A supplier to builders of packaging lines needs a palletizing robot for the end of a carton line. It has four axes, a vacuum gripper and a movable pedestal. Line builders set it between a conveyor and two pallets, and some of their customers move it from line to line by forklift. The controller stands in its own cabinet. After unplugging and moving, the robot must start again without its position being set anew. A carton must not fall when the electricity fails. The hall is dry but full of cardboard dust. The floor may be drilled.

| Need | Target or limit |
|---|---|
| Carton | up to 50 kg, 400 mm high; smallest top 300 × 400 mm |
| Rate | 10 cycles a minute at any carton weight |
| Picking, carton top 1,000 mm above floor | tool axis up to 1,900 mm from waist axis |
| Stacking, tool axis 950 to 1,450 mm from waist axis | carton tops 400 to 2,000 mm above floor |
| Waist swing | at least ±135° |
| Repeatability | ±2 mm |
| Grip | twice the carton's weight at 0.6 bar of vacuum |
| Tool face | ISO 9409-1-125-6-M10, so that other tools fit |
| Base on the floor | within 1,250 × 1,250 mm |
| Mass | up to 1,000 kg |
| Forklift | forks 140 × 55 mm, on a carriage 1,200 mm wide |
| Supply | 3 × 380 V at the controller; air at 0.6 MPa |
| Volume | 200 a year |
| Cost to make | up to 14,000 euros, without controller |

The designer's answer:

**What the cartons ask of the arm**

The stacking range sets the geometry. The cups hang 470 mm below the wrist pivot, so carton tops from 400 to 2,000 mm put that pivot between 870 and 2,470 mm. I place the shoulder near the middle, at 1,693 mm. A shoulder at 1,000 mm, without a tall pedestal, would stack to only 1,000 + 900 + 245 − 470 = 1,675 mm with these arms.

The lower arm is 900 mm long and the forearm 1,090 mm. The lower arm leans from 32° back to 80° forward, and the forearm moves from 13° up to 110° down.

**A level carton without a wrist drive**

A gantry would carry 50 kg easily. To cover 1,900 mm on both sides it needs a frame almost 4 m wide, which no forklift moves on a base of 1,250 mm.

A plain jointed arm needs a drive at the elbow and another to keep the carton level. The elbow's reducer and servo weigh 44 kg. With the lower arm fully forward they would add 44 × 9.81 × 0.886 = 382 N m to the shoulder.

I use parallelograms instead. Both arm drives stay at the shoulder. A 300 mm crank and a rear link move the forearm's tail. Two rods, joined by a bracket at the elbow, keep the wrist level. This saves one servo and reducer, which the cost aim favours.

**Two equal drives at the shoulder**

The forearm drive holds carton, gripper and wrist: (50 + 18 + 18) × 9.81 × 1.09 = 920 N m, and about 1,000 N m with the forearm itself. I estimate 1,200 N m for the lower arm's drive, beside its balancer. One cycloidal reducer, 129:1 and rated at 1,568 N m, suits both. The 18.6 N m servo gives 18.6 × 129 = 2,400 N m before losses, so the reducer is the limit. At 135°/s the servo turns at 135 × 129 / 6 = 2,900 rpm.

The balancer is a spring in a tube between turret and elbow. At 80° forward it pulls 1,600 N on a lever of 0.229 m, which gives 366 N m.

The near reducer drives the arm's forked foot. The crank's hub comes through the other leg, in a thin ball bearing.

**Cables through the waist**

A solid waist reducer would push the cables outside. At a radius of 200 mm, a swing of 160° needs 560 mm of slack each way, where it can snag. I choose a hollow reducer of 36.75:1. Ten lines rise through its middle, and the twist is spread over 0.9 m between two clamps.

The servo therefore stands beside the axis and drives through gears of 30 and 100 teeth, 122.5:1 in all. It gives 11.5 × 122.5 = 1,409 N m before losses; I rate the axis at 1,050.

The reducer's own bearings carry the arm. Full reach loads them with an estimated 2,900 of their 3,920 N m, so the controller must keep the lift there to 0.3 g. Even then 1.3 × 2,900 = 3,770 N m leaves only 4%, too little for an estimate: the moment has to be worked out again from weighed castings before release, and the lift cut further if they are heavier.

**Castings for 200 a year**

Lower arm, forearm and wrist housing are hollow, with bearing seats and openings. Welded boxes would need many plates and heavy machining afterwards. Dies for pieces this long are hard to repay at 200 a year within the cost aim. Cored sand castings need only patterns and core boxes, and ask for draft, rounded corners and faced pads.

The moving arms are of aluminium A356. A forearm of about 26 kg would weigh nearly 70 in iron. The turret's mass lies close to the waist axis, so it is of cast iron. Crank, rear link and elbow bracket are of ductile iron: with the arms nearly closed, the crank's peak of 3,920 N m puts 3,920 / (0.3 × sin 21.5°) = 36 kN into the link.

**Pivots that stay tight in dust**

Plain bushes would wear into play, and play at the 300 mm crank grows 3.6 times at the wrist. Every pin joint of the arms and rods has a preloaded pair of tapered roller bearings, with lip seals and caps. Pins and shafts are turned from 42CrMo4, and the rods are sawn steel tubes with welded eyes.

**Stops that give way**

Soft aluminium buffers, 30 mm high, guard the arms' limits and are changed after a crash. The waist has two polyurethane buffers and a soft steel pin that bends.

**A base for forks**

The column is a 350 mm square tube on a 25 mm plate, welded from sawn and laser-cut steel. Four tubes on the plate's corners take the forks. A sheet cabinet encloses the column up to 980 mm and carries the sockets.

With 770 kg on supports 0.43 m from the axis, the base resists about 3,250 N m. Against 2,900 N m that is enough to stand, but not to work, so the plate has four 26 mm anchor holes. After a move someone may start it unbolted, so switches at the anchors must keep the drives off until all four are tight. The forks pass over the anchors, only 18 mm above the plate. A switch that stays below them, and tells a tight nut from a loose one, has to be worked out, with its lead to the stop circuit.

**Holding the carton**

The plate of 285 × 400 mm carries 54 bellows cups. At 0.6 bar each holds about 30 N, or 1,620 N in all. Sideways motion is harsher, since a tall carton peels off the outer row. With 50 kg I limit side acceleration to 1.8 m/s².

The vacuum valve is normally open, so an ejector keeps sucking without electricity, and all four servos have spring-applied brakes. A lithium cell in the connector hood keeps the encoders' turn counts while the robot is unplugged.

**Assembly and service**

The pedestal comes first, then the waist unit and turret. The lower arm goes in with its crank and rear link. Both shoulder reducers follow, then forearm, bracket, wrist, upper rod, balancer and gripper. The far reducer centres on the crank and has 0.3 mm of room all round in the turret, so it can be clamped last without binding. Each reducer has a grease inlet and outlet.

**Check against the brief**

- Carton of 50 kg: met at rest; the shoulder drives hold about 1,200 and 1,000 N m, below their 1,568. In motion it isn't shown: their torque and speed over a whole cycle have to be worked out before release. The cups cover 280 × 392 mm, so a 300 × 400 mm top leaves only 4 mm at each short end; a cup that misses is shut off by the valve in its fitting.
- Rate: missed. I estimate 7 cycles a minute with 50 kg, 10 with 20 kg and 15 with light cartons. The grip sets this pace. For 10 a minute with 50 kg the gripper needs a support that swings under the lifted carton and stops it tilting; the new cycle, the room to swing it out beside conveyor and stacked cartons, and the added load on waist bearing and base, have to be worked out.
- Picking reach: met, 2,178 mm for 1,900.
- Stacking: met, 330 to 2,280 mm for 400 to 2,000, over the whole distance.
- Waist swing: met, ±160° for ±135°.
- Repeatability: to be tested.
- Grip: met for straight lifting, 1,620 / 490 = 3.3, where 2 is asked.
- Power failure: missed, since the carton falls once the air runs out. The brakes hold, and so does the grip while air pressure lasts; a sudden stop at speed with a heavy carton is to be tested. The compressor may stop too, so a spring latch must keep the support shut under the carton without air. It may open only just above conveyor or stack, where a carton on the cups alone has hardly any way to fall.
- Restart after unplugging: provided for, to be tested.
- Tool face: met, with six M10 on a 125 mm circle, an 80 mm centring bore and a 10 mm pin.
- Base: met, 1,106 × 990 mm over the fork pockets, within 1,250 each way.
- Mass: met at an estimated 720 kg of 1,000; heavier castings and pedestal could bring about 820.
- Forks: met. The pockets are 168 × 78 mm inside for forks of 140 × 55, and forks at 926 mm centres measure 1,066 mm overall, on a carriage of 1,200.
- Supply: met; the servos run from the separate controller, and the ejector on 0.6 MPa.
- Cardboard dust: the pivots are sealed, but the vacuum side has no filter in the model yet. One has to be chosen, with its loss of suction and its cleaning.
- Volume: served by sand castings and sheet work, without casting dies.
- Cost: not costed; parts and labour have to be priced against the 14,000 euros before release. The passive wrist, equal shoulder drives and sand patterns serve it.

Weak spots remain. The robot works only when anchored and fenced. Rated torque at waist and shoulder holds only to half of top speed. The crank's thick hub may hide a shrinkage void, so I have one of the first castings sawn through there before the series is poured.

The support under the carton, the anchor switches and the vacuum filter are not yet in the model that follows. The first two hold up its release, because a carton or the whole robot could fall without them.

design.py (build123d, millimetres) builds the pieces and their assembly, and ends with product, the parts list, where each made piece names the folder of its shop programs. Its other words: bodies: what moves as one, the first standing still; joins: how the copies of a body hold; joints: a tree, each at 0 in the pose drawn; loops: pins that close a linkage; couples: gears, screws, belts and cables; springs: their two ends; cables: drawn only; order: each copy with the way it comes from, and how far; show: about six seconds of the product at work; carries: the load of its use; yearly: how many are made in a year; spec: the ratings, loads, sizes and flows of such a product; drives: what moves each axis; tools: tool points with their payload; unit: two parts of one bought reducer or screw. Part 1 of 5:

FILE: design.py
"""Four-axis palletizing robot for 50 kg, on a movable pedestal, with a vacuum gripper."""

import functools
import math

from build123d import *


def polar(radius, angle, centre=(0, 0)):
    return (centre[0] + radius * math.cos(math.radians(angle)), centre[1] + radius * math.sin(math.radians(angle)))


def bolt_circle(diameter, count, start=0, centre=(0, 0)):
    return [polar(diameter / 2, start + k * 360 / count, centre) for k in range(count)]


def corners(x, y, centre=(0, 0)):
    return [(centre[0] + a * x, centre[1] + b * y) for a, b in ((1, 1), (-1, 1), (-1, -1), (1, -1))]


PITCH = {3: 0.5, 4: 0.7, 5: 0.8, 6: 1, 8: 1.25, 10: 1.5, 12: 1.75, 16: 2}
CLEAR = {3: 3.4, 4: 4.5, 5: 5.5, 6: 6.6, 8: 9, 10: 11, 12: 13.5, 16: 17.5}
HEAD = {4: 7, 5: 8.5, 6: 10, 8: 13, 10: 16, 12: 18, 16: 24}
SUNK = 2.24  # head of an ISO 10642 screw, in thread diameters
CLINCH_HOLE = 6.4  # for an M5 self-clinching nut
DRAFT = 1.5
SHEET_BREAK, PLATE_BREAK = 0.3, 0.5  # the chamfer on cut edges that a hand meets
TOOLING_D = 6.6  # the holes by which a casting is screwed down for machining
DATUM_FACE, DATUM_HOLE = (16, 2), (8, 10)  # diameter and depth: on these spot faces and reamed holes it is pinned once it is turned over
SLIP = 0.02  # of a ground pin that is pushed in by hand and then clamped, taken off the pin
BEARING_FIT = 0.015  # interference of a bearing's inner ring, m5
SHIM_T = 1  # shims DIN 988, chosen from 0.5 to 1.5 to suit each pair of bearings
PLAY = 0.04  # of a pilot in its bore, taken off the pilot
FLOAT = 1  # the room at each side of a bearing's outer ring that is free to find its place
DOWEL_D, DOWEL_L = 12, 30
ZERO_D = 8  # an axis is mastered where a ground pin of this size passes its pair of reamed holes
GREASE_D, PLUG_SEAT, PORT_RING = 4, 13, (6, 1.5)  # grease ways, the thread for their M10 plugs, and the O-ring where one crosses a joint

# ---- Linkage. Angles rise from the rear horizontal; points are (y, z).
MOUNT_Z = 1275
TURRET_Z = 1366
SHOULDER_AHEAD, SHOULDER_UP = 120, 327
LOWER_ARM, ARM_ANGLE = 900, 75
FOREARM, FOREARM_ANGLE = 1090, 27.3
CRANK, TAIL_BEND = 300, 9.5
LOWER_LEVER, LOWER_LEVER_ANGLE = 300, 36
UPPER_LEVER, UPPER_LEVER_ANGLE = 330, 144
WRIST_AHEAD, WRIST_DOWN = 150, 68
EAR_UP = 230
CRANK_ANGLE = FOREARM_ANGLE + TAIL_BEND
SHOULDER = (-SHOULDER_AHEAD, TURRET_Z + SHOULDER_UP)
ELBOW = polar(LOWER_ARM, ARM_ANGLE, SHOULDER)
WRIST = polar(-FOREARM, FOREARM_ANGLE, ELBOW)
CRANK_PIN, TAIL_PIN = (polar(CRANK, CRANK_ANGLE, p) for p in (SHOULDER, ELBOW))
TURRET_PIN, REAR_PIN = (polar(LOWER_LEVER, LOWER_LEVER_ANGLE, p) for p in (SHOULDER, ELBOW))
FRONT_PIN, HORN_PIN = (polar(UPPER_LEVER, UPPER_LEVER_ANGLE, p) for p in (ELBOW, WRIST))
EAR_PIN = (SHOULDER[0], SHOULDER[1] + EAR_UP)
TOOL = (WRIST[0] - WRIST_AHEAD, WRIST[1] - WRIST_DOWN)
BALANCER = math.dist(EAR_PIN, ELBOW)
BALANCER_ANGLE = math.degrees(math.atan2(ELBOW[1] - EAR_PIN[1], ELBOW[0] - EAR_PIN[0]))
ROD_X, BALANCER_X = -125, 161

# ---- Pivots: every rod eye and fork lug takes tapered roller bearings 32005, and the rear link's eye the heavier 32907
PIN_D, BEARING_D, BEARING_W, CUP_W, RIB_BORE = 25, 47, 15, 11.5, 41
LINK_PIN_D, LINK_BEARING_D, LINK_BEARING_W, LINK_RIB_BORE = 35, 55, 14, 50  # its cup is as wide
SEAL_D, LINK_SEAL_D, SEAL_W = 32, 42, 7
EYE_D, EYE_W, EYE_FLAT = 76, 46, 30
SEAT_START, SEAT_END, PIN_END = 8, 41, 52  # from the back of an eye to the pin's shoulder, its locknut and its end
LUG_W, EYE_GAP = 40, 2
CAP_D, CAP_T, CAP_SPIGOT = 70, 4, 9  # the spigot with its shim
CAP_SCREWS, LINK_CAP_SCREWS = bolt_circle(59, 4, 45), bolt_circle(64, 4, 45)
PIN_HEAD_D, LINK_HEAD_D, PIN_HEAD_T = 62, 68, 6
PIN_SCREWS, LINK_PIN_SCREWS = bolt_circle(47, 4, 45), bolt_circle(55, 4, 45)
NUT, LINK_NUT, ELBOW_NUT = (20, 1, 32, 9.5), (30, 1.5, 45, 9), (35, 1.5, 52, 9)  # self-locking nuts KMK 4, 6 and 7: thread, pitch, diameter, width
FORK_GAP = 3
FORK_LUG = CAP_SPIGOT + BEARING_W + SEAL_W
LINK_HALF, TIP_HALF = 18, 54
TAIL_HALF, WRIST_HALF = LINK_HALF + FORK_GAP + FORK_LUG, TIP_HALF + FORK_GAP + FORK_LUG
ROD_LUG_X = ROD_X - EYE_W / 2 - EYE_GAP - LUG_W  # outer face of the lugs on turret and elbow bracket
HORN_X = ROD_X + EYE_W / 2 + EYE_GAP + LUG_W
CRANK_LUG_X = -EYE_W / 2 - EYE_GAP - LUG_W
ELBOW_D, ELBOW_BORE, ELBOW_BEARING_W, ELBOW_CUP_W = 40, 68, 19, 14.5  # bearings 32008
HEAD_HALF, ELBOW_HALF, ELBOW_CAP_D, ELBOW_CAP_T = 57, 130, 100, 5
ELBOW_SPIGOT = 37  # with its shim; it is long, so that each bearing lies in the plane of the fork's cheek
ELBOW_SCREWS = bolt_circle(84, 6)
ELBOW_EYE_X = BALANCER_X - EYE_W / 2

# ---- Shoulder drives, measured along x from the middle plane: cycloidal reducer 160E, servo with a 180 flange
OUTPUT_X, OUTPUT_D, OUTPUT_PILOT_D, OUTPUT_PILOT_X = 112, 204, 130, 106
CASE_X, CASE_FLANGE, CASE_D, CASE_FLANGE_D = 180, 20, 240, 280
CASE_SCREWS = bolt_circle(262, 16, 11.25)
ARM_SCREWS, CRANK_SCREWS, CRANK_DOWELS = bolt_circle(166, 12, 15), bolt_circle(102, 10, 18), bolt_circle(52, 2)  # 12 M12 grip 8,200 N m; 10 M16 grip 7,900
DOWEL_SLOT = (2, DOWEL_D + PLAY)  # length between centres, and width: the pilot centres the crank, and the dowels clock it in two radial slots
# The J2 reducer has a pilot in its cheek. The J3 reducer has room in its own, centres on the crank, and is clamped last, so that nothing binds.
FAR_CASE_BORE = CASE_D + 0.6
ADAPTER_X, ADAPTER_T, MOTOR_X = CASE_X + CASE_FLANGE, 16, 300
MOTOR_SQUARE, MOTOR_PILOT, MOTOR_SCREWS = 180, 114.3, bolt_circle(200, 4, 45)
GREASE_PLUGS = [(0, 104), (0, -104)]  # outlet and drain, behind the gear stage; the inlet is before it, in the middle of the output
GREASE_POCKETS, GREASE_POCKET, PLUG_BOSS = [(0, 99), (0, -99)], (22, 4), (20, 6)  # diameter and depth: a pocket opens each past the case's rim, and a boss gives it thread
INLET_ACCESS_D = 20  # through the crank's hub
INPUT_D, INPUT_SEAL_D, INPUT_SEAL_W = 50, 72, 10

# ---- End stops, each within a degree of the controller's limit. A dog on the lower arm and one on the crank run between buffers on the
# cheeks, and two buffers on the lower arm keep the linkage from its dead centres
# These six are of soft aluminium, faced to length on fitting, and changed after a crash. One of 20 bears the drive's 25 kN and yields at 33;
# it takes the 570 J of links, 50 kg and rotor at full speed in 12 mm, or 4.3 degrees, with 67 kN at most. Where the waist servo leaves the
# crank only 3 degrees, one of 25 does so in 8 mm with 85 kN. The lugs then see 150 MPa at most. The rear link's eye meets one of 16,
# at nearly twice the radius: it bears the drive's 14 kN, yields at 21, and takes the 400 J of the arms' meeting in 12.5 mm with 45 kN.
CRUSH_D, STOUT_CRUSH_D, SLIM_CRUSH_D, CRUSH_H = 20, 25, 16, 30
BUFFER_D, BUFFER_H, BUFFER_STUD = 30, 12, 12  # the waist's two, of polyurethane; all have an M8 stud
DOG_R, DOG_X, DOG_HALF = 155, 107, 22
DOG_ROOT, DOG_TIP, DOG_FOOT, DOG_END, DOG_FILLET = 126, DOG_R + 20, DOG_X - 23, DOG_X + 15, 12
ARM_DOG_ANGLE, ARM_STOPS = -153, (57, 171)
CRANK_DOG_ANGLE, CRANK_STOPS = -92, (-4, 120.5)
CLOSED_ANGLE, OPEN_ANGLE = 30, 155  # between the two arms

# ---- Waist drive, measured up from the mounting plate: hollow cycloidal reducer 120C, servo with a 130 flange
WAIST_H, WAIST_PILOT, WAIST_SPIGOT = TURRET_Z - MOUNT_Z, 110, 210
CARRIER_SCREWS = bolt_circle(150, 9)
WAIST_SCREWS = bolt_circle(236, 16, 11.25)
# Six of these have spot faces. The two under the pinion are countersunk, and so are the eight that the buffers' lugs keep the mill from
FLOOR_SCREWS, SIDE_SCREWS = [WAIST_SCREWS[0], WAIST_SCREWS[-1]], WAIST_SCREWS[2:6] + WAIST_SCREWS[10:14]
DECK_SCREWS, WAIST_THREAD = [p for p in WAIST_SCREWS if p not in FLOOR_SCREWS + SIDE_SCREWS], 24
WAIST_GREASE = (0, 93)  # the inlet's way into the carrier; the plug in the turret's deck is the outlet
MODULE, WHEEL_TEETH, PINION_TEETH, BACKLASH, GEAR_W = 2, 100, 30, 0.06, 20
GEAR_CENTRES = MODULE * (WHEEL_TEETH + PINION_TEETH) / 2
GEAR_UP, WHEEL_BORE, WHEEL_WEB, WHEEL_SCREWS = 103, 68, 12, bolt_circle(88, 6)
WHEEL_BEARING, WHEEL_BEARING_UP = (70, 90, 10), 24  # bearing 61814
WHEEL_JOURNAL = WHEEL_BEARING[0] + BEARING_FIT  # the outer ring slides into the turret, and floats
WAIST_MOTOR_PILOT, WAIST_MOTOR_SCREWS = 110, bolt_circle(145, 4, 45)
TUBE_D, TUBE_BORE, TUBE_TOP, TUBE_SEAL_D, TUBE_SCREWS = 56, 48, 158, 72, bolt_circle(72, 4, 45)
STOP_R, STOP_ANGLE, STOP_SIZE, STOP_FOOT = 155, -45, (50, 40, 60), (108, 25)
STOP_SCREWS, STOP_DOWELS, STOP_SUNK = corners(12.5, 40), bolt_circle(25, 2), 13
# The buffers take the drive's torque. In a crash at full speed the soft pin bends at 50 kN, takes 1,650 J in 40 degrees, and is changed; the block bears four times that.
STOP_PIN_D, STOP_SEAT, STOP_BOSS, PIN_REACH = 30, 80, 98, 56  # the stop pin, how deep it sits in the turret, the height of its boss, and how far it stands out

# ---- Wrist drive, measured up from the underside of the wrist: cycloidal reducer 20E, servo with an 80 flange
WRIST_FLOOR, WRIST_SPIGOT, WRIST_CASE_SCREWS = 30, 105, bolt_circle(130, 12, 15)
WRIST_MOTOR_PILOT, WRIST_MOTOR_SCREWS = 70, bolt_circle(90, 4, 45)
FLANGE_TOP, FLANGE_T, FLANGE_D, WRIST_OUTPUT_D = -63, 22, 160, 96
FLANGE_FIXING = bolt_circle(56, 6, 30)
WRIST_GREASE, WRIST_ZERO = (-41, 0), polar(82, 135)  # the inlet's way into the output, and the pin's place at the flange's rim
TOOL_SCREWS, TOOL_PILOT, TOOL_DOWEL = bolt_circle(125, 6, 30), 80, (62.5, 0)  # ISO 9409-1-125-6-M10


# ======== Ways of building that many pieces share ========

TOP, FOOT = (Align.CENTER, Align.CENTER, Align.MAX), (Align.CENTER, Align.CENTER, Align.MIN)


def above(z):
    """A face at that height which looks up."""
    return Plane.XY.offset(z)


def below(z):
    """A face at that height which looks down; its y runs against the piece's."""
    return Plane((0, 0, z), x_dir=(1, 0, 0), z_dir=(0, 0, -1))


def facing(way, x, y):
    """A face of a link that looks up (1) or down (-1) in the link's side view, with its origin on the middle plane."""
    return Plane((x, y, 0), x_dir=(1, 0, 0), z_dir=(0, way, 0))


def flipped(points):
    return [(x, -y) for x, y in points]


def around(centre, points):
    return [(centre[0] + x, centre[1] + y) for x, y in points]


def belt(circles):
    """The outline that a belt takes round circles (x, y, radius), counter-clockwise; a negative radius is a hollow corner."""
    runs = []
    for (x0, y0, r0), (x1, y1, r1) in zip(circles, circles[1:] + circles[:1]):
        normal = math.degrees(math.atan2(y1 - y0, x1 - x0) - math.acos((r0 - r1) / math.hypot(x1 - x0, y1 - y0)))
        runs.append((polar(r0, normal, (x0, y0)), polar(r1, normal, (x1, y1)), polar(1, normal + 90)))
    with BuildSketch() as outline:
        with BuildLine():
            for (start, end, way), following in zip(runs, runs[1:] + runs[:1]):
                Line(start, end)
                if math.dist(end, following[0]) > 1e-6:
                    TangentArc(end, following[0], tangent=way)
        make_face()
    return outline.face()


def slab(outline, low, high, parting=0, edge=0):
    """A cast plate between two heights, with draft away from the parting and its outer edges rounded."""
    with BuildPart() as plate:
        start = min(max(parting, low), high)
        for end in (low, high):
            if end != start:
                extrude(Pos(0, 0, start) * outline, abs(end - start), dir=(0, 0, math.copysign(1, end - start)), taper=DRAFT)
        if edge:
            fillet([e for e in plate.edges().filter_by(Plane.XY) if abs(e.center().Z - start) > 1], edge)
    return plate.part


def disc(centre, radius):
    with BuildSketch() as outline:
        with Locations(centre):
            Circle(radius)
    return outline.face()


def chamfered(profile):
    """A profile of (radius, z), with the corners cut that name a chamfer as their third size."""
    points = []
    for before, point, after in zip(profile[-1:] + profile[:-1], profile, profile[1:] + profile[:1]):
        if len(point) == 2:
            points.append(point)
        else:
            points += [tuple(p + (q - p) * point[2] / math.dist(point[:2], other[:2]) for p, q in zip(point[:2], other)) for other in (before, after)]
    return points


def turn(profile, at=(0, 0), mode=Mode.ADD):
    """Revolves a profile about an upright axis."""
    with BuildSketch(Plane.XZ) as half:
        Polygon(*chamfered(profile), align=None)
    revolve(Pos(at) * half.sketch, Axis((*at, 0), (0, 0, 1)), mode=mode)


def turned(profile, at=(0, 0)):
    with BuildPart() as piece:
        turn(profile, at)
    return piece.part


def tube(bore, outer, low, high, edge=0):
    """The profile of a plain ring."""
    cut = (edge,) if edge else ()
    return [(bore / 2, low, *cut), (outer / 2, low, *cut), (outer / 2, high, *cut), (bore / 2, high, *cut)]


def sink(face, points, profile):
    """Holes of one profile (radius, depth) in a face."""
    with BuildPart() as hole:
        turn([(0, 0), *[(r, -depth) for r, depth in profile], (0, -profile[-1][1])])
    with Locations(face), Locations(*points):
        add(hole.part, mode=Mode.SUBTRACT)


def drill(face, points, diameter, depth, lead=0):
    sink(face, points, [(diameter / 2 + lead, 0)] * bool(lead) + [(diameter / 2, lead), (diameter / 2, depth)])


def tap_drill(size):
    return round(size - PITCH[size] + 0.001, 1)


def tap(face, points, size, depth):
    """Blind threads; the core hole runs on for three pitches."""
    sink(face, points, [(size / 2, 0), (size / 2, depth), (tap_drill(size) / 2, depth), (tap_drill(size) / 2, depth + 3 * PITCH[size])])


def countersink(face, points, size, depth):
    drill(face, points, CLEAR[size], depth, lead=(SUNK * size - CLEAR[size]) / 2)


def counterbore(face, points, size, depth, sunk):
    sink(face, points, [(HEAD[size] / 2 + 1, 0), (HEAD[size] / 2 + 1, sunk), (CLEAR[size] / 2, sunk), (CLEAR[size] / 2, depth)])


def grease_way(face, diameter, depth):
    """The thread for a plug, and the way behind it."""
    tap(face, [(0, 0)], 10, PLUG_SEAT)
    drill(face, [(0, 0)], diameter, depth)


def break_edges(thickness, size):
    """Breaks a sheet's cut edges on both sides, but for the round holes under its screws. With no size it stays as it leaves the laser."""
    if size:
        cut = [e for f in faces() if f.area < thickness * sum(e.length for e in f.edges()) / 2 for e in f.edges()]
        chamfer([e for e in cut if not e.is_closed and abs(e.length - thickness) > 0.01], size)


def drafted_radius(radius, height):
    """Of a cast boss, that far from its parting."""
    return radius - abs(height) * math.tan(math.radians(DRAFT))


def break_rim(face, centre, radius):
    """Chamfers the rim of a faced boss."""
    with Locations(face):
        add(turned([(radius - PLATE_BREAK - 0.2, 0.2), (radius + 0.2, -PLATE_BREAK - 0.2), (radius + 0.2, 0.2)], centre), mode=Mode.SUBTRACT)


def break_line(face, start, end):
    """Chamfers a straight edge of a milled face."""
    a, b = face.from_local_coords(start), face.from_local_coords(end)
    with BuildSketch(Plane(a, x_dir=face.z_dir, z_dir=b - a)) as corner:
        RegularPolygon(PLATE_BREAK, 4)
    extrude(corner.sketch, (b - a).length, mode=Mode.SUBTRACT)


def seat_depths(width):
    """From an eye's outer face, and from its back, to the rib that its two cups stand against."""
    return EYE_W - SEAT_END + width, SEAT_START + width


def eye_seats(face, bearing, width, rib, screws):
    """The inside of a cast eye, with the threads for its cap."""
    for start, depth in zip((face, Plane(face.offset(-EYE_W).origin, z_dir=-face.z_dir)), seat_depths(width)):
        drill(start, [(0, 0)], bearing, depth, lead=0.5)
    drill(face, [(0, 0)], rib, EYE_W)
    tap(face, screws, 4, 10)


def bearing_seat(face, centre, depth):
    """The bore for a bearing 32005 in a fork, with the threads for its cap."""
    drill(face, [centre], BEARING_D, depth, lead=0.5)
    tap(face, around(centre, CAP_SCREWS), 4, 10)


def pin_seat(face, centre, shank=SEAL_D, screws=PIN_SCREWS):
    """The bore for a flanged pin, with the threads for its flange."""
    drill(face, [centre], shank, LUG_W + 1, lead=0.5)
    tap(face, around(centre, screws), 5, 12)


# ======== Castings. Each lies as it is seen from the near side: X along the link, Z toward the near side. ========
# A skin is the outer body, with `stock` on its machined faces; a core is what the sand takes out of it, prints included.
# All are fettled; the edges that are drawn square are broken 0.2 to 0.5 by hand before painting.

# ---- Turret: origin on the waist axis, at its underside; X to the rear, Y up
HUB = (-SHOULDER_AHEAD, SHOULDER_UP)
EAR = (-SHOULDER_AHEAD, SHOULDER_UP + EAR_UP)
ROD_LUG = polar(LOWER_LEVER, LOWER_LEVER_ANGLE, HUB)
CHEEK_R, CHEEK_IN, CHEEK_OUT, RECESS_R = 176, 145, 236, 148
CHEEK_CONE = [(124, 128), (CHEEK_R, 157)]
CHEEK_BREAK, CHEEK_SLOPE = 255, 14.5
EAR_IN, EAR_OUT, EAR_BORE, EAR_SCREWS = 180, 205, 24, bolt_circle(34, 4, 45)
TUB_HALF, TUB_H, TUB_WALL, TUB_FLOOR, DECK, DECK_R = 172, 134, 13, 18, 58, 134
GEAR_ROOM, PINION_ROOM_D, PINION_FLOOR, MOTOR_DECK = 35, 80, 8, DECK + 8  # the well is milled with the motor's seat, 3 clear of its shaft and 4 of the pinion
SCREW_SEAT = DECK - 3  # the spot faces under the reducer's screws
BEARING_SEAT = GEAR_UP + WHEEL_BEARING_UP + WHEEL_BEARING[2] + FLOAT - WAIST_H - GEAR_ROOM
PAD_X, PAD_Y, PAD_TOP, PAD_DEPTH = (5, 106), (32, 80), 177, 21
PAD_HOLES = [(x, y) for x in PAD_X for y in PAD_Y]
GUARD_SCREWS = [(134, 92), (134, 120)]
STRUT_BOSS = (102, 230)  # on the near strut; its screw takes a clip for a tool's own lines
# Both eye bolts lift the arm off its pedestal, under a spreader of 600 with legs of 1,000, which pass outside the balancer; the whole robot goes by its fork pockets.
# The arm is lifted only in its transport pose, which brings its centre of mass under the eyes: braked, gripper on and empty, J1 and J4 at 0, lower arm 32 back, forearm 27 down.
EYE_BOLT_AHEAD, EYE_BOLT_X, EYE_BOLT_UP = 56, 214, 516
EYE_BOLTS = [(-EYE_BOLT_AHEAD, way * EYE_BOLT_X) for way in (-1, 1)]
EYE_BOLT_D, EYE_BOLT_L, EYE_BOLT_H, EYE_BOLT_COLLAR, EYE_BOLT_RING = 16, 27, 62, 35, (35, 63)  # DIN 580 M16
EYE_BOLT_SEAT, EYE_BOLT_THREAD = EYE_BOLT_COLLAR + 1, EYE_BOLT_L + 2 * PITCH[EYE_BOLT_D]
EYE_BOSS, EYE_BOSS_HALF = corners(23, 26, (-EYE_BOLT_AHEAD - 5, EYE_BOLT_UP - 27)), 21  # its front runs into the ear
STOP_PIN_AT, ZERO_PIN_AT = polar(STOP_R, STOP_ANGLE), (192, 42)
CLAMP_SCREWS = corners(22, 78)  # hold the harness bracket
DECK_PLUG, DRAINS = (-70, 0), [(-112, 112), (-112, -112), (162, 90), (162, -90)]
TURRET_BOND = (-85, -35)  # the earth screw on the deck
WAIST_LAND, CASE_LAND, MOTOR_LAND = 274, 288, 132  # the machined seats of reducers and motor
ZERO_HOLE, ARM_ZERO = (190, 14), 90  # in the lower arm, and the angle at which it faces the hole in the near ear
CRANK_HOLE, CRANK_ZERO = 200, TAIL_BEND + 15  # likewise in the crank and the rods' lug
EAR_HOLE, LUG_HOLE = polar(ZERO_HOLE[1], ARM_ZERO + 90, polar(ZERO_HOLE[0], ARM_ZERO, HUB)), polar(CRANK_HOLE, CRANK_ZERO, HUB)


def stop_faces(dog_angle, stops, z):
    """The seats of an axis's front and rear buffer, each square to the dog as it stops there."""
    return [Plane((*polar(way * (DOG_HALF + CRUSH_H), dog_angle + stop + 90, polar(DOG_R, dog_angle + stop, HUB)), z), x_dir=(*polar(1, dog_angle + stop), 0), z_dir=(*polar(-way, dog_angle + stop + 90), 0))
            for stop, way in zip(stops, (-1, 1))]


STOP_LUGS = stop_faces(ARM_DOG_ANGLE, ARM_STOPS, DOG_X) + stop_faces(CRANK_DOG_ANGLE, CRANK_STOPS, -DOG_X)
STOP_LUG_IN, LUG_FILLET, LEDGE_UP = 92, 24, 212  # the lugs' end toward the arm, their root, and the top of the front ones
LUG_BACK, LUG_BUTTRESS = 32, [(-10, 110), (16, 110), (76, 160), (-10, 160)]  # of a rear lug: its back, in degrees beyond the dog
LUG_SWELL = [(-2, 70, 20), (25, -2, 30), (-40, -52, 20)]  # it widens beyond the cheek's rim: along its seat, ahead of it, radius
STRUT_POST = [(x, z, 8) for x, z in corners(18, 8, (124, CHEEK_IN + 8))]  # inside the tub, under each cheek's rear strut


def tub_plan(wall=0):
    side = [(-110, TUB_HALF - 70, 70 - wall), (136, TUB_HALF - 18, 18 - wall), (180, 58, 36 - wall)]
    return belt([(-154, 0, 30 - wall), *[(x, -z, r) for x, z, r in side], (198, 0, 20 - wall), *side[::-1]])


def beside_cheek(outline, limit, roots):
    """The room beside a cheek's cone, inside an outline and no further out than `limit`, with a fillet where each of the planes `roots` meets the cone."""
    (r0, z0), (r1, z1) = CHEEK_CONE
    cone = lambda z: (r0 + (r1 - r0) * (z - z0) / (z1 - z0), z)
    with BuildPart() as room:
        with BuildSketch(Plane.XZ) as half:
            Polygon((0, 0), (500, 0), (500, limit), cone(limit), cone(60), (0, 60), align=None)
            fillet(half.vertices().group_by(Axis.Y)[-1].sort_by(Axis.X)[0], 30)
        revolve(Pos(HUB) * half.sketch, Axis((*HUB, 0), (0, 0, 1)))
        extrude(belt(outline), CHEEK_OUT, dir=(0, 0, 1), mode=Mode.INTERSECT)
        fillet([e for e in room.edges() for root in roots if all(abs(root.to_local_coords(e @ t).Z) < 0.01 and (e @ t).Z > 1 for t in (0, 0.5, 1))], LUG_FILLET)
    return room.part


def turret_cheek(front, rear):
    """A cheek, built on the near side. The lugs for two buffers stand on the cone round its reducer; the front one is a shoulder of the tub's wall."""
    on = lambda seat, along, ahead=0, radius=0: (*tuple(seat.from_local_coords((along, 0, ahead)))[:2], radius)
    back = math.degrees(math.atan2(rear.x_dir.Y, rear.x_dir.X)) + LUG_BACK
    with BuildPart() as over_lugs:
        add(beside_cheek([(*HUB, 0), (*polar(260, back, HUB), 0), (*polar(300, 135, HUB), 0), (HUB[0] - 200, LEDGE_UP, 0), (HUB[0] - 20, LEDGE_UP, 0)], CASE_X, [facing(1, 0, LEDGE_UP)]))
        with BuildSketch(Plane((*HUB, 0), x_dir=(*polar(1, back + 90), 0), z_dir=(*polar(1, back), 0))) as buttress:
            Polygon(*LUG_BUTTRESS, align=None)
        extrude(buttress.sketch, 2 * CHEEK_R, mode=Mode.SUBTRACT)
    with BuildPart() as cheek:
        add(slab(belt([(*HUB, CHEEK_R), (-100, 70, 49)]), STOP_LUG_IN, CHEEK_OUT))
        split(bisect_by=Plane((0, CHEEK_BREAK, CHEEK_OUT)).rotated((CHEEK_SLOPE, 0, 0)), keep=Keep.BOTTOM)
        fillet(cheek.faces().sort_by(Axis.Z)[-1].edges().filter_by(Axis.X), 150)
        outside = [f for f in cheek.faces() if f.normal_at().Z > 0.9]
        fillet([e for f in outside for e in f.edges() if not (e.geom_type == GeomType.LINE and abs((e % 0).X) > 0.99)], 11)
        fillet(cheek.faces().sort_by(Axis.Z)[0].edges(), 6)
        add(slab(belt([on(rear, *circle) for circle in LUG_SWELL]), STOP_LUG_IN, CASE_X - 4, edge=6))
        add(over_lugs.part, mode=Mode.SUBTRACT)
        add(beside_cheek([on(front, -65), on(front, 10, 30, 30), (-50, 0, 0), (200, 0, 0), on(rear, 100), on(rear, -65)], CHEEK_IN, [front, rear]), mode=Mode.SUBTRACT)
        turn([(0, 0), (DOG_ROOT, 0), (DOG_ROOT, CHEEK_CONE[0][1], 4), (0, CHEEK_CONE[0][1])], HUB, Mode.SUBTRACT)
        add(slab(belt([(-60, 110, 12), (134, 110, 12), (136, 136, 12), (5, 375, 12), (-60, 300, 12)]), CHEEK_IN + 2, TUB_HALF - 1))
        add(slab(belt([(*EAR, 30), (EAR[0] - 20, 492, 22), (EAR[0] + 20, 492, 22)]), EAR_IN, EAR_OUT - 2, edge=4))
    return cheek.part


@functools.cache
def turret_casting(stock=0):
    with BuildPart() as turret:
        extrude(facing(1, 0, 0) * tub_plan(), TUB_H)
        for x in PAD_X:
            pad = belt([(x, y, 12) for y in PAD_Y])
            add([slab(pad, TUB_HALF - 4, PAD_TOP + stock), slab(pad, -PAD_TOP, 4 - TUB_HALF)])
        add(turret_cheek(*STOP_LUGS[:2]))
        mirror(turret_cheek(*STOP_LUGS[2:]), Plane.XY)
        add(slab(disc(EAR, 24), EAR_IN + 4, EAR_OUT + stock))
        add(slab(belt([(*STRUT_BOSS, 22), (58, 280, 8), (116, 165, 8)]), CHEEK_IN + 4, TUB_HALF - 2))
        add(slab(disc(STRUT_BOSS, 18), CHEEK_IN + 8, PAD_TOP, edge=3))
        boss = slab(belt([(x, y, 4) for x, y in EYE_BOSS]), EYE_BOLT_X - EYE_BOSS_HALF, EYE_BOLT_X + EYE_BOSS_HALF, edge=2)
        add([boss, boss.mirror(Plane.XY)])
        add(slab(belt([(*ROD_LUG, 36), (-30, 440, 22), (22, 335, 22)]), ROD_LUG_X + 4, ROD_LUG_X + LUG_W - 1, edge=5))
        add(slab(disc(ROD_LUG, 33), ROD_LUG_X - stock, ROD_LUG_X + 10))
        with BuildPart(mode=Mode.SUBTRACT):
            extrude(facing(1, 0, TUB_FLOOR) * tub_plan(TUB_WALL), TUB_H - TUB_FLOOR + 1)
            with Locations((74, TUB_H + 4, 0)):
                Box(68, 28, 2 * (TUB_HALF - TUB_WALL))
            with BuildSketch(facing(1, 0, 0)):
                Circle(DECK_R)
                with Locations((GEAR_CENTRES + 10, 0)):
                    RectangleRounded(170, 144, 12)
            extrude(amount=DECK, mode=Mode.SUBTRACT)
            x, z = flipped([STOP_PIN_AT])[0]
            extrude(facing(1, 0, 0) * belt([(x, z, STOP_PIN_D / 2 + 19), (x + 28, TUB_HALF - 12, 10), (x - 24, TUB_HALF - 12, 10)]), STOP_BOSS, mode=Mode.SUBTRACT)
            for way in (1, -1):
                extrude(facing(way, 0, 0) * belt(STRUT_POST), TUB_H + 1, dir=(0, 1, 0), mode=Mode.SUBTRACT)
        recess = slab(belt([(*HUB, RECESS_R + 1.5), (10, 126, 15)]), CASE_X, CHEEK_OUT + 1, parting=CHEEK_OUT + 1)
        window = slab(belt([(-42, 168, 12), (10, 125, 12), (98, 152, 12), (38, 240, 14)]), CHEEK_IN - 10, CHEEK_OUT, parting=CHEEK_OUT)
        bore = slab(disc(HUB, CASE_D / 2 - 4), CHEEK_CONE[0][1] - 1, CASE_X + 6, parting=CASE_X + 6)
        if stock:
            recess -= slab(disc(HUB, CASE_LAND / 2), CASE_X - 1, CASE_X + stock)
            extrude(facing(-1, 0, 0) * disc((0, 0), WAIST_LAND / 2), stock)
        extrude(facing(1, GEAR_CENTRES, DECK) * belt([(x, y, 12) for x, y in corners(MOTOR_LAND / 2 - 12, MOTOR_LAND / 2 - 12)]), MOTOR_DECK - DECK + stock)
        for opening in (recess, window, bore):
            add(opening, mode=Mode.SUBTRACT)
            mirror(opening, Plane.XY, mode=Mode.SUBTRACT)
        sink(facing(-1, 0, -stock), [(0, 0)], [(WAIST_SPIGOT / 2 - 4, 0), (WAIST_SPIGOT / 2 - 4, GEAR_ROOM + stock - 3), (TUBE_D / 2 - 2, GEAR_ROOM + stock - 3), (TUBE_D / 2 - 2, DECK + 5)])
        drill(facing(1, GEAR_CENTRES, MOTOR_DECK + stock), [(0, 0)], PINION_ROOM_D - 2 * stock, MOTOR_DECK - PINION_FLOOR)
    return turret.part


def make_turret():
    under, deck, motor = facing(-1, 0, 0), facing(1, 0, DECK), facing(1, GEAR_CENTRES, MOTOR_DECK)
    with BuildPart() as turret:
        add(turret_casting())
        for face, hub, bore in ((above(CASE_X), HUB, CASE_D), (below(-CASE_X), flipped([HUB])[0], FAR_CASE_BORE)):
            drill(face, [hub], bore, CASE_X - CHEEK_CONE[0][1] + 1, lead=1)
            tap(face, around(hub, CASE_SCREWS), 10, 22)
        drill(under, [(0, 0)], WAIST_SPIGOT, GEAR_ROOM, lead=1)
        drill(under, [STOP_PIN_AT], STOP_PIN_D, STOP_SEAT, lead=0.5)
        drill(under, [STOP_PIN_AT], CLEAR[10], STOP_BOSS)
        tap(under, [ZERO_PIN_AT], 16, 26)
        tap(deck, CLAMP_SCREWS + [TURRET_BOND], 6, 12)
        drill(under.offset(-GEAR_ROOM), [(0, 0)], WHEEL_BEARING[1], BEARING_SEAT, lead=0.5)
        drill(deck, [(0, 0)], TUBE_SEAL_D, 8, lead=0.5)
        drill(deck, [(0, 0)], TUBE_D + 4, DECK)
        counterbore(facing(1, 0, MOTOR_DECK), DECK_SCREWS, 10, MOTOR_DECK, MOTOR_DECK - SCREW_SEAT)
        countersink(facing(1, 0, PINION_FLOOR), FLOOR_SCREWS, 10, PINION_FLOOR)
        countersink(deck, SIDE_SCREWS, 10, DECK)
        drill(deck, [DECK_PLUG], 10, DECK - GEAR_ROOM)
        drill(under, DRAINS, 8, TUB_FLOOR + 1)
        drill(motor, [(0, 0)], WAIST_MOTOR_PILOT, 6, lead=0.5)
        tap(motor, WAIST_MOTOR_SCREWS, 8, 14)
        drill(facing(1, 0, EYE_BOLT_UP + 4), EYE_BOLTS, EYE_BOLT_SEAT, 4)
        tap(facing(1, 0, EYE_BOLT_UP), EYE_BOLTS, EYE_BOLT_D, EYE_BOLT_THREAD)
        drill(above(EAR_OUT), [EAR], EAR_BORE, EAR_OUT - EAR_IN, lead=0.5)
        tap(above(EAR_OUT), around(EAR, EAR_SCREWS), 4, 10)
        drill(below(-EAR_OUT), flipped([EAR]), 20, EAR_OUT - EAR_IN)
        pin_seat(below(ROD_LUG_X), flipped([ROD_LUG])[0])
        drill(above(EAR_OUT), [EAR_HOLE], ZERO_D, EAR_OUT - EAR_IN)
        drill(below(ROD_LUG_X), flipped([LUG_HOLE]), ZERO_D, LUG_W)
        for seat in STOP_LUGS:
            tap(seat, [(0, 0)], 8, BUFFER_STUD + 2)
        tap(above(PAD_TOP), PAD_HOLES + [STRUT_BOSS], 8, PAD_DEPTH)
        tap(below(-PAD_TOP), flipped(PAD_HOLES), 8, PAD_DEPTH)
        tap(above(TUB_HALF), GUARD_SCREWS, 6, TUB_WALL)
        tap(below(-TUB_HALF), flipped(GUARD_SCREWS), 6, TUB_WALL)
        drill(above(TUB_HALF), GUARD_SCREWS[1:], tap_drill(6), 2 * TUB_HALF)  # right through, to screw the casting down
    return turret.part


# ---- Lower arm: origin on the shoulder axis, Y forward
ARM_ROWS = [(0, -116, 119, 88), (120, -88, 118, 88), (250, -68, 117, 88), (660, -63, 112, 88), (692, -62, 106, 72), (800, -61, 82, 54), (LOWER_ARM, -58, 58, 54)]  # X, back, front, half width
ARM_HALF, ARM_WALL, FOOT_R, HEAD_R, SLOT_HALF = 88, 9, 120, 60, 55
NECK_WALL = 14  # where the box narrows and the window opens it; every swing of the waist twists it
FAR_LEG_X, CRANK_BEARING = -106, (150, 190, 20)  # bearing 61830
RETAINER_T, RETAINER_SCREWS = 4, bolt_circle(208, 6)
ZERO_PAD, ZERO_TOP = [(150, 92, 10), (128, 10, 10), (196, 10, 14)], 106
ARM_TOOLING = [(350, -30), (640, -30), polar(DOG_R, ARM_DOG_ANGLE)]
WINDOW_AT, WINDOW_TILT, WINDOW_SIZE, WINDOW_CORNER = (783, 86), -13, (116, 64), 30
ARM_WINDOW = Plane((*WINDOW_AT, 0), x_dir=(*polar(1, WINDOW_TILT), 0), z_dir=(*polar(1, WINDOW_TILT + 90), 0))
# The seats of the clamps for the lines, in the foot and on a rib under the window, with the earth screws beside the first
FOOT_PAD, ARM_RIB, PAD_W = facing(-1, 200, 92), Plane((750, 6, 0), x_dir=-ARM_WINDOW.x_dir, z_dir=ARM_WINDOW.z_dir), 20
LINE_SCREWS, BOND_SCREWS = [(0, 25), (0, -25)], [(0, -44), (0, 44)]
# The seats of the buffers that the rear link's eye and the heel of the forearm's tail meet
HEEL_R, HEEL_ANGLE, HEEL_SLOPE = 174, 11.5, -14
CLOSED_STOP = facing(-1, *polar(CRANK, TAIL_BEND - CLOSED_ANGLE)).offset(-EYE_D / 2 - CRUSH_H)
OPEN_STOP = Plane((*polar(HEEL_R, HEEL_ANGLE - OPEN_ANGLE, (LOWER_ARM, 0)), 0), z_dir=(*polar(1, HEEL_SLOPE + 90 - OPEN_ANGLE), 0)).offset(-CRUSH_H)
CROSS_WALL, CROSS_WALL_DEPTH, CROSS_WALL_FILLET = 24, 75, 16  # behind the first, from side to side; the rib stands behind the second
PIN_POCKET_L, PIN_POCKET_CORNER = 124, 30  # the opening in the back wall that the crank's pin enters


def arm_box(box_wall=0, neck_wall=0):
    """The box of the lower arm, with draft on front and back; with walls, the room in it."""
    with BuildPart() as box:
        for x, back, front, half in ARM_ROWS:
            wall = neck_wall if half < ARM_HALF else box_wall
            rise = (half - wall) * math.tan(math.radians(DRAFT))
            side = [(back + wall + rise, half - wall), (front - wall - rise, half - wall)]
            with BuildSketch(Plane.YZ.offset(x - wall / 3)) as section:
                Polygon((back + wall, 0), *flipped(side), (front - wall, 0), *side[::-1], align=None)
                fillet([v for v in section.vertices() if abs(v.Y) > 1], 18 - box_wall)
        loft(ruled=True)
    return box.part


def dog(buttress, low):
    """A stop dog along X. It stands with fillets on a buttress of that outline, which passes inside the turret's lugs."""
    half = lambda z: DOG_HALF + (DOG_X - z) * math.tan(math.radians(DRAFT))
    flank = [(150, 0, 0), (150, DOG_FOOT, 0), (half(DOG_FOOT + DOG_FILLET) + DOG_FILLET, DOG_FOOT + DOG_FILLET, -DOG_FILLET), (half(DOG_END + 5), DOG_END + 5, 0)]
    with BuildPart() as piece:
        add(slab(belt(buttress), low, DOG_END))
        extrude(Plane.YZ * belt(flank + [(-y, z, r) for y, z, r in flank[::-1]]), DOG_TIP + 5, dir=(1, 0, 0), mode=Mode.INTERSECT)
        turn([(0, OUTPUT_X - 2), (OUTPUT_D / 2 + 5, OUTPUT_X - 2), (DOG_R - 20, DOG_END), (0, DOG_END)], mode=Mode.SUBTRACT)
    return piece.part


@functools.cache
def lower_arm_skin(stock=0):
    with BuildPart() as arm:
        add(arm_box())
        add(slab(disc((0, 0), FOOT_R + 1), 2 - ARM_HALF, ARM_HALF - 2, edge=6))
        add(slab(disc((LOWER_ARM, 0), HEAD_R), 5 - HEAD_HALF, HEAD_HALF - 5, edge=10))
        turn([(0, 80), (114, 80), (104 - stock / 3, OUTPUT_X + stock), (0, OUTPUT_X + stock)])
        add(slab(disc((0, 0), 114), FAR_LEG_X - stock, -60))
        add(slab(disc((LOWER_ARM, 0), 36), -HEAD_HALF - stock, HEAD_HALF + stock))
        add(slab(belt(ZERO_PAD), ARM_HALF - 7, ZERO_TOP, edge=3))
        with Locations(Rot(0, 0, ARM_DOG_ANGLE)):
            add(dog([(50, -80, 22), (DOG_TIP - 24, -24, 22), (DOG_TIP - 24, 24, 22), (50, 80, 22)], SLOT_HALF - 1))
            add(slab(belt([(0, 0, 100), (124, -48, -25), (142, -18, 2), (142, 18, 2), (124, 48, -25)]), DOG_FOOT - 4, OUTPUT_X - 3))
        with Locations(OPEN_STOP):
            Cone(CRUSH_D / 2 + 18, CRUSH_D / 2 + 7, 20, align=TOP)
    return arm.part


@functools.cache
def lower_arm_cores():
    with BuildPart() as rib:
        with Locations((ARM_RIB.origin.X, -30, 0)):
            Box(PAD_W, 100, 2 * ARM_HALF)
        split(bisect_by=ARM_RIB, keep=Keep.BOTTOM)
    with BuildPart() as core:
        add(arm_box(ARM_WALL, NECK_WALL))
        add(rib.part, mode=Mode.SUBTRACT)
        with Locations((LOWER_ARM, 0, 0)):
            Cylinder(HEAD_R + 8, 200, mode=Mode.SUBTRACT)
        Cylinder(FOOT_R + 4, 200, mode=Mode.SUBTRACT)
        add(slab(belt([(-175, -150, 20), (280, -150, 20), (290, -50, 20), (125, 89, 20), (40, 90, 20), (-30, 112, -8), (-48, 160, 10), (-175, 150, 20)]), -SLOT_HALF, SLOT_HALF))
        add(slab(belt([(x, y, 32) for x, y in corners(PIN_POCKET_L / 2 - 32, 24, (CLOSED_STOP.origin.X, -74))]), CRANK_LUG_X - PIN_HEAD_T - 5, SLOT_HALF, edge=PIN_POCKET_CORNER))
        extrude(facing(1, 0, 60) * belt([(-50, 7 - SLOT_HALF, 6), (-20, 7 - SLOT_HALF, 6), (18, -22, 16), (18, 22, 16), (-20, SLOT_HALF - 7, 6), (-50, SLOT_HALF - 7, 6)]), 90)
        add(Pos(WINDOW_AT) * Rot(0, 0, WINDOW_TILT) * slab(belt([(x, y, 32) for x, y in corners(WINDOW_SIZE[0] / 2 - 32, 22)]), -WINDOW_SIZE[1] / 2, WINDOW_SIZE[1] / 2, edge=WINDOW_CORNER))
        turn([(0, -150), (80, -150), (86, -112), (86, -SLOT_HALF + 5), (0, -SLOT_HALF + 5)])
        turn([(0, SLOT_HALF - 5), (61, SLOT_HALF - 5), (61, 118), (55, 155), (0, 155)])
        with Locations(FOOT_PAD):
            Box(PAD_W, 112, 24, align=TOP, mode=Mode.SUBTRACT)
        x, z = CROSS_WALL / 2 + CROSS_WALL_FILLET, ARM_HALF - ARM_WALL - CROSS_WALL_FILLET + 1
        flank = [(x + 10, -ARM_HALF, 0), (x, -z, -CROSS_WALL_FILLET), (x, z, -CROSS_WALL_FILLET), (x + 10, ARM_HALF, 0)]
        extrude(CLOSED_STOP * belt(flank + [(-a, -b, r) for a, b, r in flank]), CROSS_WALL_DEPTH, dir=(0, 1, 0), mode=Mode.SUBTRACT)
    return core.part, turned([(0, -90), (14, -90), (16, -58), (16, 58), (14, 90), (0, 90)], at=(LOWER_ARM, 0))


def make_lower_arm():
    near, far = above(OUTPUT_X), below(FAR_LEG_X)
    with BuildPart() as arm:
        add(lower_arm_skin())
        add(lower_arm_cores(), mode=Mode.SUBTRACT)
        drill(near, [(0, 0)], OUTPUT_PILOT_D, OUTPUT_X - SLOT_HALF + 1, lead=1)  # right through, for the crank's screws and their driver
        tap(near, ARM_SCREWS, 12, 28)
        drill(far, [(0, 0)], CRANK_BEARING[1], CRANK_BEARING[2] + 2 * FLOAT, lead=1)
        drill(far, [(0, 0)], CRANK_BEARING[1] - 10, -FAR_LEG_X - SLOT_HALF + 1)
        tap(far, RETAINER_SCREWS, 5, 12)
        drill(above(HEAD_HALF), [(LOWER_ARM, 0)], ELBOW_D, 2 * HEAD_HALF, lead=1)
        drill(above(ZERO_TOP), [ZERO_HOLE], ZERO_D, 12)
        drill(above(CASE_X), ARM_TOOLING, TOOLING_D, 2 * CASE_X)
        for seat in (CLOSED_STOP, OPEN_STOP):
            tap(seat, [(0, 0)], 8, BUFFER_STUD + 2)
        for seat in (FOOT_PAD, ARM_RIB):
            tap(seat, LINE_SCREWS, 5, 12)
        tap(FOOT_PAD, BOND_SCREWS, 6, 12)
    return arm.part

# ---- Forearm: origin on the elbow axis, X toward the tail, Y up. Rows: X, underside, crown, half width.
FOREARM_ROWS = [(150, 38, 174, 85), (-5, 36, 210, 85), (-160, 42, 219, 85), (-315, 46, 210, 81), (-470, 40, 184, 74), (-625, 26, 148, 66), (-780, 6, 111, 60), (-935, -18, 76, 55), (-FOREARM, -41, 42, 50)]
FOREARM_WALL, CROWN, TIP_R, FORK_HALF = 8, 9, 44, HEAD_HALF + FORK_GAP
TAIL, TAIL_BOSS_R = polar(CRANK, TAIL_BEND), 38
CABLE_PORT, PORT_D, HOOD_X, HOOD_SCREWS = (-190, 122), 48, 88, [(-190, 82), (-190, 162)]
STRAP_X, STRAP_SCREWS = 63, [(-835, 38), (-835, 68)]
CLIP_PADS, CLIP_DEPTH = [(HOOD_SCREWS, HOOD_X), (STRAP_SCREWS, STRAP_X)], 18
FOREARM_DATUMS = [(a[0], (a[1] + b[1]) / 2) for (a, b), top in CLIP_PADS]  # in the far pads
CROWN_PAD = facing(-1, -100, 192)  # inside, for the lines' clamp and the earth screw
LIFTING_BOSS, LIFTING_BOSS_D, LIFTING_DEPTH = facing(1, -320, 219), 36, 20  # for an M12 eye, by which the forearm is slung
ELBOW_BOSS, ELBOW_BLEND = [(70, 0), (68, 83), (58, 88), (55, ELBOW_HALF)], 14
ELBOW_RIM, TAIL_RIM = ELBOW_BOSS[-1][0], drafted_radius(TAIL_BOSS_R, TAIL_HALF)
# The tail flares into an end wall of 30, and that into side walls of 16. A floor, which rises as a saddle over the lower arm's head,
# closes the box from there to the elbow and ties the fork's two cheeks together
TAIL_SIDE, TAIL_FLARE = [(*TAIL, 46), (180, 186, -40), (125, 161, 8), (125, 56, 10)], [(135, 70, 0), (148, 70, 0), (184, TAIL_HALF + 37, -40), (360, TAIL_HALF - 3, 0)]
SADDLE_R, SADDLE_T, REAR_ROOM_HALF = HEAD_R + 6, 16, 69
REAR_ROOM = [(-150, 76, 20), (-76, 76, 20), (0, 0, -SADDLE_R - SADDLE_T), (85, 92, 35), (80, 135, 40), (-20, 138, 60), (-150, 184, 20)]
TAIL_POCKET, TAIL_POCKET_HALF = [(90, 94, 20), (158, 76, 20), (158, 106, 20), (90, 126, 20)], 22  # cores out the middle of the tail's root
FORK_ROOM = [(-150, -90, 20), (110, -90, 20), (120, 15, 10), (0, 0, SADDLE_R), (-28, 68, -7), (-25, 95, 10), (-160, 95, 10)]
FRONT_ROOM, FORK_END = [(-FOREARM, 95, 0), (-520, 95, 0), (-120, 52, 15)], -165  # from above: the side walls thicken, and the slot in the floor ends round


def forearm_box(wall=0):
    """The box of the forearm, crowned on top and with draft below; with a wall, the room in it."""
    rows = [(x, low + wall, high - wall, half - wall) for x, low, high, half in FOREARM_ROWS]
    with BuildPart() as box:
        for x, low, high, half in rows:
            with BuildSketch(Plane.YZ.offset(x)) as section:
                with BuildLine():
                    rise = half * math.tan(math.radians(DRAFT))
                    Polyline((high - CROWN, half), (low + rise, half), (low, 0), (low + rise, -half), (high - CROWN, -half))
                    ThreePointArc((high - CROWN, -half), (high, 0), (high - CROWN, half))
                make_face()
                fillet([v for v in section.vertices() if abs(v.Y) > 1], 12 - wall)
        loft()
        if wall:
            split(bisect_by=Plane.YZ.offset(-FOREARM + 40), keep=Keep.TOP)
        else:
            fillet(box.faces().sort_by(Axis.X)[-1].edges(), 5)
    return box.part


def trim_to_plan(half):
    """Keeps what lies inside an outline that is seen from above, and is the same on both sides."""
    extrude(facing(1, 0, -100) * belt([(x, -z, r) for x, z, r in half] + half[::-1]), 400, mode=Mode.INTERSECT)


@functools.cache
def forearm_skin(stock=0):
    with BuildPart() as tail:
        add(slab(belt(TAIL_SIDE), -80, 80))
        trim_to_plan(TAIL_FLARE)
        fillet([e for e in tail.edges() if abs(abs(e.center().Z) - TAIL_FLARE[-1][1]) < 0.01 and abs((e % 0.5).Y) < 0.99], 6)
    with BuildPart() as arm:
        with BuildSketch(Plane.XZ) as boss:
            flank = [*ELBOW_BOSS[1:], *[(ELBOW_BOSS[-1][0] - stock / 4, ELBOW_HALF + stock)] * bool(stock), (0, ELBOW_HALF + stock)]
            Polygon(*flipped(flank[::-1]), ELBOW_BOSS[0], *flank, align=None)
            fillet([v for v in boss.vertices() if abs(v.X - ELBOW_BOSS[2][0]) < 0.01], ELBOW_BLEND)
        revolve(boss.sketch, Axis.Z)
        add(forearm_box())
        add(slab(belt([(0, 0, 68), (75, 85, 35), (-85, 90, 35)]), -82, 82, edge=6))
        add(tail.part)
        add(slab(disc(TAIL, TAIL_BOSS_R), -TAIL_HALF - stock, TAIL_HALF + stock))
        add(slab(disc((-FOREARM, 0), TIP_R), 2 - TIP_HALF, TIP_HALF - 2, edge=8))
        add(slab(disc((-FOREARM, 0), 24), -TIP_HALF - stock, TIP_HALF + stock))
        for screws, top in CLIP_PADS:
            add(slab(belt([(*p, 14) for p in screws]), -top, top))
        with Locations(LIFTING_BOSS):
            Cone(LIFTING_BOSS_D / 2 + 6, LIFTING_BOSS_D / 2, 15, align=TOP)
    return arm.part


@functools.cache
def forearm_cores():
    with BuildPart() as room:
        add(forearm_box(FOREARM_WALL))
        trim_to_plan(FRONT_ROOM)
        add(slab(belt(REAR_ROOM), -REAR_ROOM_HALF, REAR_ROOM_HALF, edge=16))
        add(slab(belt(TAIL_POCKET), -TAIL_POCKET_HALF, TAIL_POCKET_HALF, edge=14))
        for screws, top in CLIP_PADS:
            boss = slab(belt([(*p, 12) for p in screws]), top - CLIP_DEPTH, top + 4)
            add([boss, boss.mirror(Plane.XY)], mode=Mode.SUBTRACT)
        with Locations(CROWN_PAD):
            Box(PAD_W, 112, 22, align=TOP, mode=Mode.SUBTRACT)
        add(slab(belt(FORK_ROOM), -FORK_HALF, FORK_HALF, edge=6))
        extrude(facing(1, FORK_END, 20) * disc((0, 0), FORK_HALF - 2), 60)
        add(slab(belt([(-960, -70, 12), (-890, -70, 12), (-890, 10, 12), (-960, 10, 12)]), -25, 25, edge=8))
        turn([(0, -170), (26, -170), (30, -135), (30, 135), (26, 170), (0, 170)])
        turn([(0, 50), (PORT_D / 2, 50), (PORT_D / 2, 92), (20, 125), (0, 125)], at=CABLE_PORT)
    slot = slab(belt([(200, -30, 12), (380, -30, 12), (380, 150, 12), (255, 150, 12), (200, 60, 12)]), -LINK_HALF - FORK_GAP, LINK_HALF + FORK_GAP, edge=8)
    return room.part, slot, turned([(0, -80), (8, -80), (9, -55), (9, 55), (8, 80), (0, 80)], at=(-FOREARM, 0))


def make_forearm():
    with BuildPart() as arm:
        add(forearm_skin())
        add(forearm_cores(), mode=Mode.SUBTRACT)
        for face in (above(ELBOW_HALF), below(-ELBOW_HALF)):
            drill(face, [(0, 0)], ELBOW_BORE, ELBOW_HALF - FORK_HALF + 1, lead=1)
            tap(face, ELBOW_SCREWS, 5, 13)
            break_rim(face, (0, 0), ELBOW_RIM)
        for face, tail in ((above(TAIL_HALF), TAIL), (below(-TAIL_HALF), flipped([TAIL])[0])):
            bearing_seat(face, tail, FORK_LUG + 1)
            break_rim(face, tail, TAIL_RIM)
        drill(above(TIP_HALF), [(-FOREARM, 0)], PIN_D, 2 * TIP_HALF, lead=0.5)
        for (screws, top), datum in zip(CLIP_PADS, FOREARM_DATUMS):
            drill(above(top), screws, 5, CLIP_DEPTH + 1)
            drill(below(-top), flipped(screws), 5, CLIP_DEPTH + 1)
            drill(below(-top), flipped([datum]), *DATUM_FACE)
            drill(below(DATUM_FACE[1] - top), flipped([datum]), *DATUM_HOLE)
        tap(CROWN_PAD, LINE_SCREWS, 5, 12)
        tap(CROWN_PAD, BOND_SCREWS[:1], 6, 12)
        drill(LIFTING_BOSS, [(0, 0)], 12, LIFTING_DEPTH)
    return arm.part


# ---- Crank: origin on the shoulder axis beyond its hub
CRANK_PARTING, CRANK_FACE, CRANK_SEAT, CRANK_END = -39, -26, FAR_LEG_X + FLOAT + CRANK_BEARING[2], -111
CRANK_JOURNAL = CRANK_BEARING[0] + BEARING_FIT
CRANK_TOOLING = [(120, 35), (120, -35), (232, 0)]
DOG_BACK, DOG_BACK_RAMP, DOG_BACK_ANGLE = -6, (15, 50), CRANK_DOG_ANGLE - 18  # the web is thicker behind the dog, which twists it
DOG_BUTTRESS = [(DOG_ROOT + 11.5, -16, 12), (DOG_TIP - 9, -22, 6), (*polar(DOG_TIP - 24, 12), 22), (*polar(DOG_ROOT + 17, 36), 16), (*polar(DOG_ROOT - 100, 12), -101)]  # along the dog; it clears the lower arm's leg


@functools.cache
def crank_skin(stock=0):
    with BuildPart() as crank:
        under_dog = [(*polar(y, CRANK_DOG_ANGLE + 90, polar(x, CRANK_DOG_ANGLE)), r + 5) for x, y, r in DOG_BUTTRESS[1:4]]
        web = belt([(0, 0, 97), (*polar(127, CRANK_DOG_ANGLE - 30), -29), *under_dog, (190, -95, -48), (CRANK, 0, 36), (150, 120, -70)])
        add(slab(web, -52, DOG_BACK, CRANK_PARTING))
        with BuildSketch(Plane(origin=(0, 0, 0), x_dir=(*polar(1, DOG_BACK_ANGLE), 0), z_dir=(*polar(1, DOG_BACK_ANGLE - 90), 0))) as thin:
            Polygon((-CRANK, CRANK_FACE), (DOG_BACK_RAMP[0], CRANK_FACE), (DOG_BACK_RAMP[1], DOG_BACK), (-CRANK, DOG_BACK), align=None)
        extrude(thin.sketch, 2 * CRANK, both=True, mode=Mode.SUBTRACT)
        fillet(crank.faces().sort_by(Axis.Z)[0].edges(), 4)
        with Locations(Rot(0, 0, CRANK_DOG_ANGLE)):
            add(dog(DOG_BUTTRESS, 45).mirror(Plane.XY))
        add(slab(disc((CRANK, 0), 35.5), CRANK_LUG_X - stock, -45, CRANK_PARTING))
        add(slab(disc((0, 0), 81), CRANK_END - stock, -45, CRANK_PARTING))
    return crank.part


def crank_core(stock=0):
    return turned([(0, CRANK_SEAT + stock), (65, CRANK_SEAT + stock), (65, CRANK_SEAT + 4), (67, -56), (80, CRANK_FACE - 6), (79, DOG_BACK + 25), (0, DOG_BACK + 25)])


def make_crank():
    with BuildPart() as crank:
        add(crank_skin())
        add(crank_core(), mode=Mode.SUBTRACT)
        bore = CRANK_JOURNAL / 2
        turn([(bore - 1, CRANK_END), (85, CRANK_END), (85, CRANK_SEAT), (bore, CRANK_SEAT), (bore, CRANK_END + 1)], mode=Mode.SUBTRACT)
        drill(below(CRANK_END), [(0, 0)], OUTPUT_PILOT_D, -CRANK_END - OUTPUT_PILOT_X, lead=0.5)
        drill(above(CRANK_SEAT), CRANK_SCREWS, CLEAR[16], 30)
        with BuildSketch(above(CRANK_SEAT)), Locations(*CRANK_DOWELS):
            SlotCenterToCenter(*DOWEL_SLOT)
        extrude(amount=-30, mode=Mode.SUBTRACT)
        drill(above(CRANK_SEAT), [(0, 0)], INLET_ACCESS_D, 30)
        pin_seat(below(CRANK_LUG_X), (CRANK, 0), LINK_SEAL_D, LINK_PIN_SCREWS)
        drill(above(CRANK_FACE), [(CRANK_HOLE, 0)], ZERO_D, 30)
        drill(above(CRANK_FACE), CRANK_TOOLING, TOOLING_D, 30)
    return crank.part


# ---- Rear link: origin on the crank pin, Y forward. It is 80 deep at its bow, where J3's peak of 36 kN gives 90 MPa
LINK_WEB, LINK_TOOLING = 15, [(75, -30), (190, -65), (LOWER_ARM - 65, -5)]


@functools.cache
def rear_link_casting(stock=0):
    with BuildPart() as link:
        add(slab(belt([(0, 0, 27), (175, 45, 150), (LOWER_ARM, 0, 22), (178, 77, -102)]), -LINK_WEB, LINK_WEB, edge=6))
        add(slab(disc((0, 0), EYE_D / 2), -EYE_W / 2 - stock, EYE_W / 2 + stock))
        add(slab(disc((LOWER_ARM, 0), 33), -LINK_HALF - stock, LINK_HALF + stock))
    return link.part


def make_rear_link():
    with BuildPart() as link:
        add(rear_link_casting())
        eye_seats(above(EYE_W / 2), LINK_BEARING_D, LINK_BEARING_W, LINK_RIB_BORE, LINK_CAP_SCREWS)
        drill(above(LINK_HALF), [(LOWER_ARM, 0)], PIN_D, 2 * LINK_HALF, lead=0.5)
        drill(above(LINK_HALF), LINK_TOOLING, TOOLING_D, 2 * LINK_HALF)
    return link.part


# ---- Elbow bracket: origin on the elbow axis, X to the rear, Y up
BRACKET_LUGS = [polar(LOWER_LEVER, LOWER_LEVER_ANGLE), polar(UPPER_LEVER, UPPER_LEVER_ANGLE)]
BRACKET_PARTING, BRACKET_FACE = -168, -ELBOW_EYE_X - EYE_W
BRACKET_TOOLING = [polar(75, LOWER_LEVER_ANGLE - 10), polar(75, UPPER_LEVER_ANGLE + 10), (170, 180), (-195, 195)]
BRACKET_EYE_R, BRACKET_LUG_R = 40, 35
INNER_RIM, OUTER_RIM, LUG_RIM = (drafted_radius(r, z - BRACKET_PARTING) for r, z in ((BRACKET_EYE_R, -ELBOW_EYE_X), (BRACKET_EYE_R, BRACKET_FACE), (BRACKET_LUG_R, ROD_LUG_X)))


@functools.cache
def elbow_bracket_casting(stock=0):
    with BuildPart() as bracket:
        add(slab(belt([(0, 0, 32), *[(*p, 28) for p in BRACKET_LUGS]]), -179, -157, BRACKET_PARTING, edge=5))
        window = belt([(0, 58, 26), (148, 146, 10), (-172, 154, 10)])
        add(slab(window, BRACKET_PARTING, -156, -156), mode=Mode.SUBTRACT)
        add(slab(window, -180, BRACKET_PARTING, -180), mode=Mode.SUBTRACT)
        add(slab(disc((0, 0), BRACKET_EYE_R), BRACKET_FACE - stock, -ELBOW_EYE_X + stock, BRACKET_PARTING))
        for lug in BRACKET_LUGS:
            add(slab(disc(lug, BRACKET_LUG_R), ROD_LUG_X - stock, ROD_LUG_X + LUG_W - 1, BRACKET_PARTING))
    return bracket.part


def make_elbow_bracket():
    with BuildPart() as bracket:
        add(elbow_bracket_casting())
        eye_seats(below(BRACKET_FACE), BEARING_D, BEARING_W, RIB_BORE, CAP_SCREWS)
        for lug in flipped(BRACKET_LUGS):
            pin_seat(below(ROD_LUG_X), lug)
            break_rim(below(ROD_LUG_X), lug, LUG_RIM)
        break_rim(above(-ELBOW_EYE_X), (0, 0), INNER_RIM)
        break_rim(below(BRACKET_FACE), (0, 0), OUTER_RIM)
        drill(below(BRACKET_FACE), flipped(BRACKET_TOOLING), TOOLING_D, EYE_W)
    return bracket.part


# ---- Wrist housing: origin on the wrist pin, X to the rear, Y up
HORN = polar(UPPER_LEVER, UPPER_LEVER_ANGLE)
WRIST_FRONT, WRIST_TOP, WRIST_SIDE, WRIST_WALL, WRIST_EAR_R = -232, 50, 85, 11, 52
MOTOR_SEAT = WRIST_FLOOR - WRIST_DOWN
